Customers who build drilling, routing and small welding jigs keep asking us for a little hold-down toggle clamp, the sort whose handle stands upright when it's shut. One hand and one movement should press the work down, and it has to stay shut while the machine shakes. It must hold against 100 kg pushing up at the contact point and press with at least 300 N, for no more than 100 N at the handle. Expect a couple of hundred strokes a shift among chips, dust and the odd splash of coolant. I'd like 100,000 strokes out of it with a drop of oil now and then.

It goes on jig plates that already have M5 tapped holes, 18 mm apart front to back and 30 mm across, with cap screws put in from above. Stations sit 50 mm apart, so it can't be wider than that. Shut, keep it under 125 mm high and 80 mm long. The contact point should be at least 25 mm in front of the base, with 19 mm free under the arm. Work tops lie anywhere from plate level to 8 mm above it, and whatever touches the work should be replaceable from any workshop drawer. Open, the arm should be at least 85° up, with 18 mm of finger room around the grip. It shouldn't flop when left half open, and keep fingertips out of the moving parts as best you can. Under 250 g, please.

We're planning 50,000 a year and need to make it for about €2.50. We're an ordinary hardware maker: machining, welding, presses and assembly in house, with the usual moulders, foundries, platers and fastener suppliers nearby.

## Design

## What 100 kg at the tip does to the pivots

The 100 kg at the contact point is 981 N. Four pivots do the work: A joins handle to base, B arm to base, C handle to link, and D link to arm. Measured back from the base's front edge and up from its sole, with the handle upright:

| Pivot | Back | Up |
|---|---|---|
| A | 7.5 | 13 |
| B | 22.5 | 28 |
| C | 7.5 | 47 |
| D | 7.5 | 28 |

The spindle stands 27.9 mm ahead of the base, so it is 50.4 mm from B, and D is 15 mm from B.

- Link, and pivots A, C and D: 981 × 50.4 / 15 = 3,296 N.
- Pivot B: 3,296 − 981 = 2,315 N.
- Front screws, if the base tips about the rear edge of its feet: 981 × 60.9 / 25.5 = 2,343 N for the pair.

## Choices that set the layout

| Question | Taken | Alternative | Why it loses |
|---|---|---|---|
| Distance B to D | 15 mm | 10 mm, with B 5 mm further forward | The link load rises to 981 × 45.4 / 10 = 4,454 N, to save length that the brief doesn't need |
| Handle | Two halves outside everything | One bar in the middle | A and C lie below and above the arm, so the bar would run through it |
| Arm | One strip folded double round a sleeve | 6 mm plate | A 6.3 mm bore for the spindle is wider than the plate, so a sleeve must be welded on |
| Base | One folded blank | Two separate angles | One more piece, and only the pins and jig screws would keep the two in line |
| Metal forming | Press tools | Milling | Two minutes a piece is about 1,670 machine hours a year for each kind of piece |

The €2.50 decides the last three rows.

## Staying shut

With the handle upright, A, D and C are in line, and the work can't turn the handle. That balance is too fine for a shaking machine, so the handle goes 4° further. D is then 1.05 mm past line AC, and the lower edge of the link's web lands on top of the arm. Load now presses the linkage onto its stop.

This costs some force: the arm lifts 0.25° past centre, and the spindle rises 0.22 mm.

With the pivots' play taken up, the spindle should start to press about 6° before upright, where the arm turns at about 0.2 of the handle's rate. For 400 N at the spindle, the grip needs 400 × 50.4 × 0.2 / 78 = 52 N without friction. The force only builds up as that rate falls towards zero, so with friction I still estimate 50 to 80 N.

## Opening without trapping fingers

The link's heels land on the rear folds of the base at 62° back. The arm is then 98° up, and the spindle's thread stays 21 mm from the grip at its highest setting. Another 4° of handle would lift the arm to 109° and leave about 17 mm, which is too little.

In this position the link passes B's eye on the base, which lies in the same layer. A straight link 12 mm wide would overlap the eye by 0.4 mm, so the link has a waist.

A tongue on the link curves over C. It is 5 mm wide in a 12.6 mm fork, which leaves 3.8 mm each side.

## Layers from the middle outward

- **Arm:** two 3 mm plies with a 0.3 mm seam. They are splayed before fitting, so they rub on the cheeks and hold the arm half open.
- **Base and link cheeks:** 6.3 mm apart inside and 12.3 mm over the outside.
- **Handle fork:** 12.6 mm inside, 0.15 mm of play each side. Each half steps out 3 mm to pass the ends of rivets B and D, then cranks in so that the two meet under the grip.

Stresses at 981 N:

- Arm at D, 13.2 mm high less its 5.5 mm hole: 981 × 35.4 / 161.6 = 215 MPa.
- Handle step: 1,648 / 45 + 1,648 × 3 / 22.5 = 256 MPa.
- Link waist, cheeks alone: 59 MPa direct plus 52 MPa bending, 111 MPa.
- Long rivet, bending between ply centres: 1,648 × 3.15 / 15.6 = 333 MPa.

Each rivet is fast in its two outer plies and turns in the inner ones. A shoulder carries the far ply, so setting the tail can't pinch the joint.

## The work end

The spindle is an M6 × 40 hexagon bolt, head down, with a nut against each end of the sleeve. It sets over 12.4 mm, from 9.2 mm above the sole to 3.2 mm below it. A 35 mm bolt would stop 1.8 mm above the plate. The bare head saves a pad but can mark soft work.

## Making 50,000 a year

| Piece | Material | Process | What it asks of the shape |
|---|---|---|---|
| Base | S355MC, 3 mm, zinc plated | Progressive die, pivot holes reamed | One thickness, 2.5 mm inside bends, which need this cold-forming grade |
| Arm | S355MC, 3 mm, zinc plated | Progressive die, reamed | Sleeve radius above one thickness, a short flat between bends |
| Handle halves | S355MC, 3 mm, zinc plated | Progressive die | Same outline, so exchangeable punches make both; bends one thickness from the holes |
| Link | DC01, 3 mm, zinc plated | Progressive die, reamed | Soft sheet for 1.5 mm inside bends; tongue narrower than the web |
| Rivets, two lengths | Stainless 430 | Cold heading | Round steps, largest at the head |
| Grip | TPE | Injection moulding | Even wall, open at one end |
| Spindle, two nuts | Steel, zinc plated | Bought, ISO 4017 and ISO 4032 | Standard sizes |

## Putting it together

1. Spot weld the handle halves at the tang, with jig pins in their holes.
2. Rivet the link to the arm at D, over a shim in the arm's seam.
3. Put the arm between the base's cheeks and rivet B. The handle gets in the way of B and D later, so they come first.
4. Bring the handle over, and rivet A and C over a shim that keeps the side play.
5. Push on the grip.
6. Put one nut on the bolt, pass it up through the sleeve, and add the upper nut.
7. Oil the pivots and check the snap.

## Against the brief

| Target | Verdict |
|---|---|
| Hold 100 kg | To be tested: the arm and handle stay below the sheet's yield, but the rivets' 333 MPa relies on strong drawn wire, whose yield must be specified above that; the base's feet, pulled up beside the front screws, still have to be worked out |
| Press 300 N for 100 N at most | Missed when the work lies over 0.08 mm below the set height; at that height to be tested, designed for 400 N at an estimated 50 to 80 N |
| One hand, one movement | Met: one swing of the handle, 62° + 4° = 66° |
| Stay shut under vibration | To be tested |
| 100,000 strokes | To be tested among chips, dust and coolant; bearing pressure at 400 N is 41 MPa |
| Width 50, height 125, length 80 mm | Met: 44, 111 and 71 mm |
| M5 holes, 18 × 30 mm | Met with the base shifted sideways, as it's tight beside rivet A: plain cap heads need 0.10 mm and knurled ones 0.21 mm, and the holes give (6.2 − 5) / 2 = 0.6 mm |
| Reach 25 mm, 19 mm under the arm | Met: 27.9 and 21.4 mm; the spindle and its lower nut hang below that |
| Work tops 0 to 8 mm | Met with the plain bolt: −3.2 to 9.2 mm; open until its springs are worked out |
| Replaceable contact | Met: standard bolt |
| Arm 85° up, 18 mm finger room | Met: 98° and 21 mm |
| No flopping half open | To be tested |
| Fingertips kept out | To be tested; the tongue only narrows the gap |
| Under 250 g | Met as drawn: 217 g, which leaves 33 g for the missing springs |
| €2.50 | Not costed; tools, material, plating and assembly must be priced before release. Served by folded sheet, one outline for both handle halves, and a plain bolt as spindle |

Weak spots that remain:

- Pivot clearance lets the spindle rise about 0.5 mm from its drawn position before force builds: 0.04 × 3 × 3.36 + 0.04 × 2.36.
- The lock pulls itself home only by a small margin over pin friction, so the pivots need their oil. That margin must be worked out for dry pins too, and the stop moved further past upright if it's gone.
- The spindle must be reset for work of another height, lower or taller.
- A plain M5 cap head, Ø8.5, has 0.05 mm beside rivet A's head, less than the handle's 0.15 mm side play. Like a knurled one, up to Ø8.72, it passes surely only with the base shifted sideways, which the 6.2 mm holes allow. The front screws go in with the handle back, the rear ones with it upright.
- Worn pivots can't be renewed, so the rivets and their holes must themselves last the 100,000 strokes.

## The spindle is still too stiff

With the pivots' play taken up, the handle stops 3.4° past upright. Touching 6° before upright then leaves 0.22 × (6² − 3.4²) / 4² = 0.34 mm of squeeze when shut, so work 0.08 mm lower gets only 300 N, and work 0.34 mm lower lies loose, where a drill can spin or throw it. Before release the spindle needs springs that keep 300 N on the lowest piece of a batch, bear the 100 kg and still leave room for work 8 mm high. Their force, travel and height have to be worked out together, as such work leaves only 9.2 − 8 = 1.2 mm for them under the sleeve. The model doesn't have these springs yet: it still shows the plain bolt.

design.py (build123d, millimetres) builds the pieces and their assembly, and ends with product, the parts list, where each made piece names the folder of its shop programs. Its other words: bodies: what moves as one, the first standing still; joins: how the copies of a body hold; joints: a tree, each at 0 in the pose drawn; after: joints that move first; holds_by: the pair that keeps a setting, or hand, or load; stops: copies that meet at the end of a range; loops: pins that close a linkage; order: each copy with the way it comes from, and how far; show: about six seconds of the product at work; stands: false if it is held, hung or bolted down; mounted: what a wall, door or bench holds; set: formed after fitting; comes_out: pulls right out; yearly: how many are made in a year; spec: the ratings, loads, sizes and flows of such a product.

FILE: design.py
"""Vertical-handle toggle clamp with a flanged base and a spindle at fixed reach; holds 100 kg."""
from math import acos, atan2, cos, degrees, radians, sqrt, tan

from build123d import *


# Sheet, and the layers from the middle plane outward
T = 3
BEND_R = 2.5  # inside; the least that the strip bears
SEAM = 0.3  # between the arm's plies, which spring out against the cheeks: the arm's side clearance
PLAY = 0.15  # on each side of base and link in the handle's fork
ARM_HALF = SEAM / 2 + T
CHEEK_IN = ARM_HALF
CHEEK_OUT = CHEEK_IN + T
HANDLE_IN = CHEEK_OUT + PLAY
HANDLE_OUT = HANDLE_IN + T

# Linkage in side view: A handle to base, B arm to base, C handle to link, D link to arm
A, B = Vector(7.5, 13), Vector(22.5, 28)
AC, CD, BD = 34, 19, 15
PIVOT_D, TENON_D = 5.5, 4.5  # holes for a rivet's shank and, in the far ply, for its tenon
LEAN = 36  # the handle from upright, half open
LEAN_SHUT = -4  # clamping, with the pivots' play taken up, -3.4: D is then 0.9 past the line AC
LEAN_OPEN = 62  # the link's heels land on the back of the base, with the arm 98 degrees up
CLAMPING_N, HOLDING_N = 400, 981  # at the spindle, shut

# Base; the holes take M5 cap screws from above, or M6 bolts from below with nuts slid under rivet A
FOOT_L, FOOT_W, FOOT_R = 33, 44, 7
MOUNT_D, MOUNT_X, MOUNT_Y = 6.2, 18, 30
BASE_L = 37
EYE_R, SADDLE_R = 6, 7.5  # round B and under the link
FOLD_X, BRIDGE_HALF = BASE_L - T - BEND_R, CHEEK_IN - BEND_R
FOLD_Z, BRIDGE_Z = (7, 24), (9, 17.5)  # lower and upper edge, where the fold starts and on the bridge
PILOT, PILOT_D = Vector(22.5, 11), 3

# Arm, from B; the sleeve clears M6
ARM_H = 13.2
REACH, SLEEVE_D = 50.4, 6.3
NECK_R, NECK_ANGLE = 3, 45
PLY_FREE = 0.8  # degrees that each ply splays before it is fitted, so that it presses with 60 N

# Handle, from A; steps and crank by the corners of the strip's middle line
HANDLE_W, HANDLE_L = 15, 96
STEP, STEP_RUN, STEP_FROM, STEP_TO = 3, 3, 7.5, 26.5  # one thickness clear of the pierced holes
CRANK_FROM, CRANK_TO = 46.5, 57.5

# Link, from D
LINK_R = 6
WAIST_R = 12
HEEL_X, HEEL_R = 7.2, 2  # the opening stop behind C
WEB_R = 1.5  # inside; rounder than a coined corner
WEB_X, WEB_HALF = LINK_R + WEB_R, CHEEK_IN - WEB_R  # pivots to the inside of the web; half its flat
TONGUE_W, TONGUE_FROM = 5, 22  # necked between the bends
TONGUE_R, TONGUE_ANGLE, TONGUE_END = 7, 65, 3.5  # curves over pivot C and keeps fingertips out of the fork

# Shoulder rivets, fast in both outer plies: a knurl in the near one, a tenon upset in the far one
RIVET_D = PIVOT_D - 0.08  # runs in the reamed and plated inner plies
HEAD_D, HEAD_H = 8.5, 1.4  # an M5 cap head passes straight down beside this height
HEAD_FILLET = 0.2  # lies in the hole's tumbled edge, which is drawn sharp
KNURL_D, KNURL_L = PIVOT_D + 0.08, 2.7  # rolling raises crests on this, which bite into the hole
TENON_PLAY, LEAD_IN = 0.1, 0.4  # before setting
TAIL_D, TAIL_H, TAIL_R = 6.5, 1, 0.5  # spun over

GRIP_FROM, GRIP_W, GRIP_T, GRIP_R = 59, 17.4, 9, 2.7
GRIP_PINCH, POCKET_R = 0.2, 0.5  # the pocket is stretched so much a side
MOUTH_FLARE, MOUTH_L = 0.5, 2  # leads the tang in
PIP_R, PIP_H, PIP_BLEND = 3, 0.8, 3  # the drop at the tip
GRIP_STRAIGHT = HANDLE_L - HANDLE_W / 2 - GRIP_FROM
GRIP_L = GRIP_STRAIGHT + GRIP_W / 2 + PIP_H

# Spindle ISO 4017 M6 x 40 and nuts ISO 4032 M6
BOLT_D, BOLT_L, BOLT_HEAD_H, PITCH = 6, 40, 4, 1
HEX_AF, NUT_H = 10, 5.2
BOLT_DROP = 16  # middle of the arm to the underside of the head
RUN_OUT = 3 * PITCH  # no full thread under the head
SET_UP = BOLT_DROP - ARM_H / 2 - NUT_H - RUN_OUT  # how far the spindle can be set from there
SET_DOWN = BOLT_L - BOLT_DROP - ARM_H / 2 - NUT_H - PITCH  # one turn stays above the upper nut


def linkage(lean):
    """Pivots C and D, the arm's lift and the link's tilt for a lean of the handle."""
    c = A + Vector(0, AC).rotate(Axis.Z, -lean)
    bc = c - B
    lift = 180 - degrees(atan2(bc.Y, bc.X) + acos((BD**2 + bc.length**2 - CD**2) / (2 * BD * bc.length)))
    d = B + Vector(-BD, 0).rotate(Axis.Z, -lift)
    return c, d, lift, degrees(atan2(c.X - d.X, c.Y - d.Y))


C, D, LIFT, TILT = linkage(LEAN)
LIFT_SHUT, TILT_SHUT = linkage(LEAN_SHUT)[2:]
STOP_TILT = radians(LIFT_SHUT - TILT_SHUT)
STOP_Z = ARM_H / 2 / cos(STOP_TILT) + (WEB_X + T) * tan(STOP_TILT)  # the web's edge, which lands on the arm

HANDLE_LINE = [(y + T / 2, z) for y, z in (
    (HANDLE_IN, -HANDLE_W / 2), (HANDLE_IN, STEP_FROM),
    (HANDLE_IN + STEP, STEP_FROM + STEP_RUN), (HANDLE_IN + STEP, STEP_TO - STEP_RUN),
    (HANDLE_IN, STEP_TO), (HANDLE_IN, CRANK_FROM), (0, CRANK_TO), (0, HANDLE_L))]

# The arm's middle line: along a ply to the neck, then out to the sleeve
PLY_Y = ARM_HALF - T / 2
SLEEVE_START = Vector(-REACH, 0) + Vector(0, (SLEEVE_D + T) / 2).rotate(Axis.Z, -NECK_ANGLE)
NECK = Vector(SLEEVE_START.X + (SLEEVE_START.Y - PLY_Y) / tan(radians(NECK_ANGLE)), PLY_Y)


def base_cheek():
    """A cheek between its bends: an eye at A, a saddle for the link, an eye at B, a sloping back."""
    sole, saddle = T + BEND_R, ((A.X, A.Y + A.X), (B.X - EYE_R, B.Y))
    back = Vector(FOLD_X, FOLD_Z[1]) - B
    shoulder = B + back.normalized().rotate(Axis.Z, degrees(acos(EYE_R / back.length))) * EYE_R
    with BuildSketch() as cheek:
        with BuildLine():
            Polyline((0, A.Y), (0, sole), (FOOT_L, sole), (FOLD_X, FOLD_Z[0]), B + back, shoulder)
            RadiusArc(shoulder, saddle[1], -EYE_R)
            RadiusArc(*saddle, -SADDLE_R)
            RadiusArc((0, A.Y), saddle[0], A.X)
        make_face()
    return cheek.sketch


def base_foot():
    """A foot outside its bend."""
    with BuildSketch() as foot:
        with Locations((0, -FOOT_W / 2)):
            Rectangle(FOOT_L, FOOT_W / 2 - CHEEK_OUT - BEND_R, align=Align.MIN)
        fillet(foot.vertices().group_by(Axis.Y)[0], FOOT_R)
    return foot.sketch


def make_base():
    with BuildPart() as base:
        with BuildSketch(Plane.XZ.offset(CHEEK_IN)):
            add(base_cheek())
            with Locations(A):
                Circle(PIVOT_D / 2, mode=Mode.SUBTRACT)
            with Locations(B):
                Circle(TENON_D / 2, mode=Mode.SUBTRACT)
            with Locations(PILOT):
                Circle(PILOT_D / 2, mode=Mode.SUBTRACT)
        extrude(amount=T)
        with BuildSketch():
            add(base_foot())
            with Locations((FOOT_L / 2, -MOUNT_Y / 2)), GridLocations(MOUNT_X, 0, 2, 1):
                Circle(MOUNT_D / 2, mode=Mode.SUBTRACT)
        extrude(amount=T)
        # Bend from cheek to foot
        with BuildSketch(Plane.XZ.offset(CHEEK_OUT + BEND_R)):
            Rectangle(FOOT_L, T, align=Align.MIN)
        revolve(axis=Axis((0, -CHEEK_OUT - BEND_R, T + BEND_R), (1, 0, 0)), revolution_arc=90)
        # The fold narrows from cheek to bridge
        for angle in range(0, 91, 15):
            low, high = (start + (end - start) * angle / 90 for start, end in zip(FOLD_Z, BRIDGE_Z))
            with BuildSketch(Location((FOLD_X, -BRIDGE_HALF, 0), angle - 90) * Plane.XZ.location):
                with Locations((BEND_R, low)):
                    Rectangle(T, high - low, align=Align.MIN)
        loft()
        extrude(base.faces().sort_by(Axis.Y)[-1], BRIDGE_HALF)
        mirror(about=Plane.XZ)
        # The near cheek passes the shank of rivet B
        with BuildSketch(Plane.XZ), Locations(B):
            Circle(PIVOT_D / 2)
        extrude(amount=CHEEK_OUT, mode=Mode.SUBTRACT)
    return base.part


def make_arm():
    with BuildPart() as arm:
        # One strip, folded double round the sleeve
        with BuildSketch():
            with BuildLine():
                FilletPolyline((ARM_H / 2, PLY_Y), NECK, SLEEVE_START, radius=NECK_R + T / 2)
                CenterArc((-REACH, 0), (SLEEVE_D + T) / 2, 90 - NECK_ANGLE, 90 + NECK_ANGLE)
            trace(line_width=T)
        extrude(amount=ARM_H / 2, both=True)
        mirror(about=Plane.XZ)
        # Round tail and pivot holes
        with BuildSketch(Plane.XZ):
            Rectangle(ARM_H, ARM_H, align=(Align.MIN, Align.CENTER))
            Circle(ARM_H / 2, mode=Mode.SUBTRACT)
            with Locations((0, 0), (-BD, 0)):
                Circle(PIVOT_D / 2)
        extrude(amount=CHEEK_IN, both=True, mode=Mode.SUBTRACT)
    return arm.part


def handle_strip(hole_d):
    with BuildPart() as half:
        with BuildSketch(Plane.YZ):
            with BuildLine():
                FilletPolyline(*HANDLE_LINE, radius=BEND_R + T / 2)
            trace(line_width=T)
        extrude(amount=HANDLE_W, both=True)
        with BuildSketch(Plane.XZ):
            with Locations((0, (HANDLE_L - HANDLE_W / 2) / 2)):
                SlotOverall(HANDLE_L + HANDLE_W / 2, HANDLE_W, rotation=90)
            with Locations((0, 0), (0, AC)):
                Circle(hole_d / 2, mode=Mode.SUBTRACT)
        extrude(amount=-HANDLE_OUT - STEP, mode=Mode.INTERSECT)
    return half.part


def make_handle_half():
    return handle_strip(PIVOT_D)


def make_far_handle_half():
    return handle_strip(TENON_D)


def link_cheek():
    """An eye at D, a straight front, a heel behind C, and a waist that passes round the base's upper eye."""
    waist = Vector(sqrt((LINK_R + WAIST_R)**2 - (CD / 2)**2), CD / 2)
    low = waist.normalized() * LINK_R
    high = Vector(HEEL_X, waist.Y + sqrt(WAIST_R**2 - (waist.X - HEEL_X)**2))
    with BuildSketch() as cheek:
        with BuildLine():
            ThreePointArc((-LINK_R, 0), (0, -LINK_R), low)
            RadiusArc(low, high, WAIST_R)
            Polyline(high, (HEEL_X, CD + LINK_R), (0, CD + LINK_R))
            CenterArc((0, CD), LINK_R, 90, 90)
            Line((-LINK_R, CD), (-LINK_R, 0))
        make_face()
        fillet(cheek.vertices().group_by(Axis.X)[-1], HEEL_R)
    return cheek.sketch


def make_link():
    with BuildPart() as link:
        with BuildSketch(Plane.XZ.offset(CHEEK_IN)):
            add(link_cheek())
            Circle(TENON_D / 2, mode=Mode.SUBTRACT)
            with Locations((0, CD)):
                Circle(PIVOT_D / 2, mode=Mode.SUBTRACT)
        extrude(amount=T)
        # Bend from cheek to web
        with BuildSketch(Plane.YZ.offset(-LINK_R)), Locations((-CHEEK_OUT, STOP_Z)):
            Rectangle(T, CD - STOP_Z, align=Align.MIN)
        revolve(axis=Axis((-LINK_R, -WEB_HALF, 0), (0, 0, -1)), revolution_arc=90)
        with BuildSketch(Plane.YZ.offset(-WEB_X - T)):
            Polygon((0, STOP_Z), (0, TONGUE_FROM), (-TONGUE_W / 2, TONGUE_FROM), (-WEB_HALF, CD),
                    (-WEB_HALF, STOP_Z), align=None)
        extrude(amount=T)
        # Tongue
        with BuildSketch(Plane.XY.offset(TONGUE_FROM)), Locations((-WEB_X, 0)):
            Rectangle(T, TONGUE_W / 2, align=Align.MAX)
        revolve(axis=Axis((TONGUE_R - WEB_X, 0, TONGUE_FROM), (0, 1, 0)), revolution_arc=TONGUE_ANGLE)
        extrude(link.faces().filter_by(GeomType.PLANE).sort_by(Axis.Z)[-1], TONGUE_END)
        mirror(about=Plane.XZ)
        # The near cheek passes the shank of rivet D
        with BuildSketch(Plane.XZ):
            Circle(PIVOT_D / 2)
        extrude(amount=CHEEK_OUT, mode=Mode.SUBTRACT)
    return link.part


def rivet_shank(grip, spun):
    """Corners from the knurl to the tip. The shoulder carries the far ply, so setting can't pinch the joint."""
    d = TENON_D if spun else TENON_D - TENON_PLAY
    corners = [(KNURL_D / 2, -KNURL_L), (RIVET_D / 2, -T), (RIVET_D / 2, T - grip), (d / 2, T - grip)]
    if spun:
        return corners + [(d / 2, -grip), (TAIL_D / 2, -grip), (TAIL_D / 2, -grip - TAIL_H), (0, -grip - TAIL_H)]
    tip = T - grip - (T * TENON_D**2 + TAIL_H * TAIL_D**2) / d**2
    return corners + [(d / 2, tip + LEAD_IN), (d / 2 - LEAD_IN, tip), (0, tip)]


def make_rivet(grip, spun=True):
    """The head stands on z = 0."""
    with BuildPart() as rivet:
        with BuildSketch(Plane.XZ) as section:
            with BuildLine():
                Polyline((HEAD_D / 2, 0), (KNURL_D / 2, 0), *rivet_shank(grip, spun), (0, HEAD_H))
                TangentArc((0, HEAD_H), (HEAD_D / 2, 0), tangent=(1, 0))
            make_face()
            fillet(section.vertices().group_by(Axis.Y)[-2].sort_by(Axis.X)[0], HEAD_FILLET)
            if spun:
                fillet(section.vertices().group_by(Axis.Y)[0].sort_by(Axis.X)[-1], TAIL_R)
        revolve(axis=Axis.Z)
    return rivet.part


def make_long_rivet(spun=True):
    return make_rivet(2 * HANDLE_OUT, spun)


def make_short_rivet(spun=True):
    return make_rivet(2 * CHEEK_OUT, spun)


def grip_pocket():
    with BuildPart() as pocket:
        with BuildSketch(Plane.XZ):
            SlotCenterToCenter(2 * GRIP_STRAIGHT, HANDLE_W - 2 * GRIP_PINCH, rotation=90)
        extrude(amount=T - GRIP_PINCH, both=True)
        fillet(pocket.edges().filter_by(Axis.Y, reverse=True), POCKET_R)
        split(bisect_by=Plane.XY)
        for z, flare in ((0, MOUTH_FLARE), (MOUTH_L, 0)):
            with BuildSketch(Plane.XY.offset(z)):
                RectangleRounded(HANDLE_W + 2 * (flare - GRIP_PINCH), 2 * (T + flare - GRIP_PINCH), POCKET_R + 2 * flare)
        loft()
    return pocket.part


def make_grip():
    with BuildPart() as grip:
        with BuildSketch(Plane.XZ):
            SlotCenterToCenter(2 * GRIP_STRAIGHT, GRIP_W, rotation=90)
        extrude(amount=GRIP_T / 2, both=True)
        fillet(grip.edges().filter_by(Axis.Y, reverse=True), GRIP_R)
        split(bisect_by=Plane.XY)
        with Locations((0, 0, GRIP_L - PIP_R)):
            Sphere(PIP_R)
        fillet(grip.edges(Select.NEW), PIP_BLEND)
        add(grip_pocket(), mode=Mode.SUBTRACT)
    return grip.part


def hexagon(height):
    """A hexagon with its corners chamfered at 30 degrees."""
    with BuildPart() as body:
        Cylinder(HEX_AF / 2 + 1, height, align=(Align.CENTER, Align.CENTER, Align.MIN))
        for end in (0, -1):
            face = body.faces().sort_by(Axis.Z)[end]
            chamfer(face.edges(), 1, angle=30, reference=face)
        with BuildSketch():
            RegularPolygon(HEX_AF / 2, 6, major_radius=False)
        extrude(amount=height, mode=Mode.INTERSECT)
    return body.part


def make_spindle():
    with BuildPart() as bolt:
        add(hexagon(BOLT_HEAD_H))
        Cylinder(BOLT_D / 2, BOLT_L, align=(Align.CENTER, Align.CENTER, Align.MAX))
        chamfer(bolt.edges().sort_by(Axis.Z)[0], 0.6 * PITCH)
    return bolt.part


def make_nut():
    with BuildPart() as nut:
        add(hexagon(NUT_H))
        Hole(BOLT_D / 2)
    return nut.part


def at(pivot, y=0):
    return [pivot.X, y, pivot.Y]


ON_HANDLE, ON_ARM = Location(at(A), (0, LEAN, 0)), Location(at(B), (0, LIFT, 0))
ON_SLEEVE = ON_ARM * Pos(-REACH, 0, 0)

if __name__ == "__main__":
    long_rivet, short_rivet, nut = make_long_rivet(), make_short_rivet(), make_nut()
    assembly = Compound(children=[
        Location() * make_base(),  # Base-1
        ON_ARM * make_arm(),  # Arm-1
        Location(at(D), (0, TILT, 0)) * make_link(),  # Link-1
        ON_HANDLE * Rot(0, 0, 180) * make_handle_half(),  # Handle half-1
        ON_HANDLE * make_far_handle_half(),  # Far handle half-1
        ON_HANDLE * Pos(0, 0, GRIP_FROM) * make_grip(),  # Grip-1
        *[Location(at(pivot, -HANDLE_OUT), (90, 0, 0)) * long_rivet for pivot in (A, C)],  # Long rivet
        *[Location(at(pivot, -CHEEK_OUT), (90, 0, 0)) * short_rivet for pivot in (B, D)],  # Short rivet
        ON_SLEEVE * Location((0, 0, -BOLT_DROP), (180, 0, 0)) * make_spindle(),  # Spindle-1
        ON_SLEEVE * Pos(0, 0, -ARM_H / 2 - NUT_H) * nut,  # Nut-1
        ON_SLEEVE * Location((0, 0, ARM_H / 2), 30) * nut,  # Nut-2
    ])

NEAR = [0, -1, 0]  # the side of the rivets' heads; turning about it shuts the clamp
SHUT, OPEN = LEAN - LEAN_SHUT, LEAN - LEAN_OPEN
TURN = 360 / PITCH  # degrees of a nut for each mm
UP_HANDLE, UP_SPINDLE = Plane(ON_HANDLE).z_dir, Plane(ON_ARM).z_dir
SPINDLE_AXIS = {"at": ON_SLEEVE.position, "axis": UP_SPINDLE}
product = {
    "name": "Vertical-handle toggle clamp",
    "yearly": 50000,
    "pieces": {
        "Base": {"folder": "base", "material": "structural steel S355MC", "finish": "zinc steel"},
        "Arm": {"folder": "arm", "material": "structural steel S355MC", "finish": "zinc steel"},
        "Link": {"folder": "link", "material": "steel DC01", "finish": "zinc steel"},
        "Handle half": {"folder": "handle_half", "material": "structural steel S355MC", "finish": "zinc steel"},
        "Far handle half": {"folder": "far_handle_half", "material": "structural steel S355MC", "finish": "zinc steel"},
        "Long rivet": {"folder": "long_rivet", "material": "stainless steel 430", "finish": "stainless steel", "set": True},
        "Short rivet": {"folder": "short_rivet", "material": "stainless steel 430", "finish": "stainless steel", "set": True},
        "Grip": {"folder": "grip", "material": "TPE", "finish": "#b01e23 plastic"},
        "Spindle": {"bought": "ISO4017 M6x40", "finish": "zinc steel"},
        "Nut": {"bought": "ISO4032 M6", "finish": "zinc steel"},
    },
    "bodies": {
        "base": ["Base-1", "Short rivet-1"],
        "handle": ["Handle half-1", "Far handle half-1", "Grip-1", "Long rivet-1", "Long rivet-2"],
        "link": ["Link-1", "Short rivet-2"],
        "arm": ["Arm-1"],
        "spindle": ["Spindle-1"],
        "lower nut": ["Nut-1"],
        "upper nut": ["Nut-2"],
    },
    "joins": [
        ["Handle half-1", "Far handle half-1", "weld"],  # two spot welds on the tang, with jig pins in the holes
        ["Grip-1", "Handle half-1", "press"],
        ["Grip-1", "Far handle half-1", "press"],
        ["Long rivet-1", "Handle half-1", "press"],
        ["Long rivet-2", "Handle half-1", "press"],
        ["Long rivet-1", "Far handle half-1", "stake"],
        ["Long rivet-2", "Far handle half-1", "stake"],
        ["Short rivet-1", "Base-1", "stake"],
        ["Short rivet-2", "Link-1", "stake"],
    ],
    "joints": [
        # Shut, it is held past centre, and open by its weight; between them by the drag of the arm's sprung plies
        {"name": "handle", "type": "hinge", "on": "base", "moves": "handle", "at": at(A), "axis": NEAR,
         "range": [OPEN, SHUT], "holds_by": ["Arm-1", "Base-1"]},
        {"name": "link", "type": "hinge", "on": "handle", "moves": "link", "at": at(C), "axis": NEAR},
        {"name": "arm", "type": "hinge", "on": "base", "moves": "arm", "at": at(B), "axis": NEAR},
        # With both nuts run back the spindle slides in the sleeve; drawn against its ends, their threads hold it.
        # Slack, it can turn there too
        {"name": "spindle", "type": "slide", "on": "arm", "moves": "spindle", **SPINDLE_AXIS,
         "range": [-SET_DOWN, SET_UP], "after": {"upper nut": SET_DOWN * TURN, "lower nut": -SET_UP * TURN},
         "holds_by": ["Nut-2", "Spindle-1"]},
        {"name": "upper nut", "type": "screw", "on": "spindle", "moves": "upper nut", **SPINDLE_AXIS,
         "pitch": PITCH, "range": [0, (SET_DOWN + PITCH + NUT_H) * TURN], "comes_out": True},
        # The lower nut ends at the thread's run-out, which is not drawn
        {"name": "lower nut", "type": "screw", "on": "spindle", "moves": "lower nut", **SPINDLE_AXIS,
         "pitch": PITCH, "range": [-SET_UP * TURN, 0]},
    ],
    "loops": [{"between": ["link", "arm"], "at": at(D), "axis": NEAR}],
    "stops": [
        {"joint": "handle", "at": SHUT, "between": ["Link-1", "Arm-1"]},
        {"joint": "handle", "at": OPEN, "between": ["Link-1", "Base-1"]},
    ],
    "order": [
        # Each rivet is pressed home over a shim, in the arm's seam or inside the fork, that keeps the side play
        {"group": "handle", "steps": [{"put": ["Far handle half-1"]}, {"put": ["Handle half-1"], "from": NEAR, "travel": 20}]},
        {"group": "arm", "steps": [
            {"put": ["Arm-1"]},
            {"put": ["Link-1"], "from": UP_SPINDLE, "travel": 30},
            {"put": ["Short rivet-2"], "from": NEAR, "travel": 20}]},
        {"put": ["Base-1"]},
        {"put": ["@arm"], "from": [0, 0, 1], "travel": 40},
        {"put": ["Short rivet-1"], "from": NEAR, "travel": 40},
        {"put": ["@handle"], "path": [Plane(ON_HANDLE).x_dir * -26, UP_HANDLE * 50]},  # its steps pass over D and B
        {"put": ["Long rivet-1", "Long rivet-2"], "from": NEAR, "travel": 40},
        {"put": ["Grip-1"], "from": UP_HANDLE, "travel": 45},
        {"group": "spindle", "steps": [{"put": ["Spindle-1"]}, {"put": ["Nut-1"], "from": UP_SPINDLE, "travel": 40}]},
        {"put": ["@spindle"], "from": -UP_SPINDLE, "travel": 35},
        {"put": ["Nut-2"], "from": UP_SPINDLE, "travel": 25},
    ],
    "show": [
        {"move": {"handle": SHUT}, "seconds": 1.5},
        {"move": {"handle": OPEN}, "seconds": 2},
        {"move": {"handle": SHUT}, "seconds": 2},
        {"move": {"handle": 0}, "seconds": 1},
    ],
    "stands": False,
    "mounted": ["Base-1"],
    "spec": {
        "size": [None, FOOT_W, None],
        "grams": 210,
        "mates": [["Base-1", f"holes {MOUNT_X} x {MOUNT_Y}"]],
        # The arm travels freely and meets the work only in the handle's last 10 degrees
        "work": [{"drive": "handle", "by": "hand", "out": "arm", "travel": 95, "newtons": CLAMPING_N * REACH}],
        # The rating holds with the clamp shut
        "loads": [{"on": "Spindle-1", "newtons": HOLDING_N, "way": UP_SPINDLE}],
    },
}
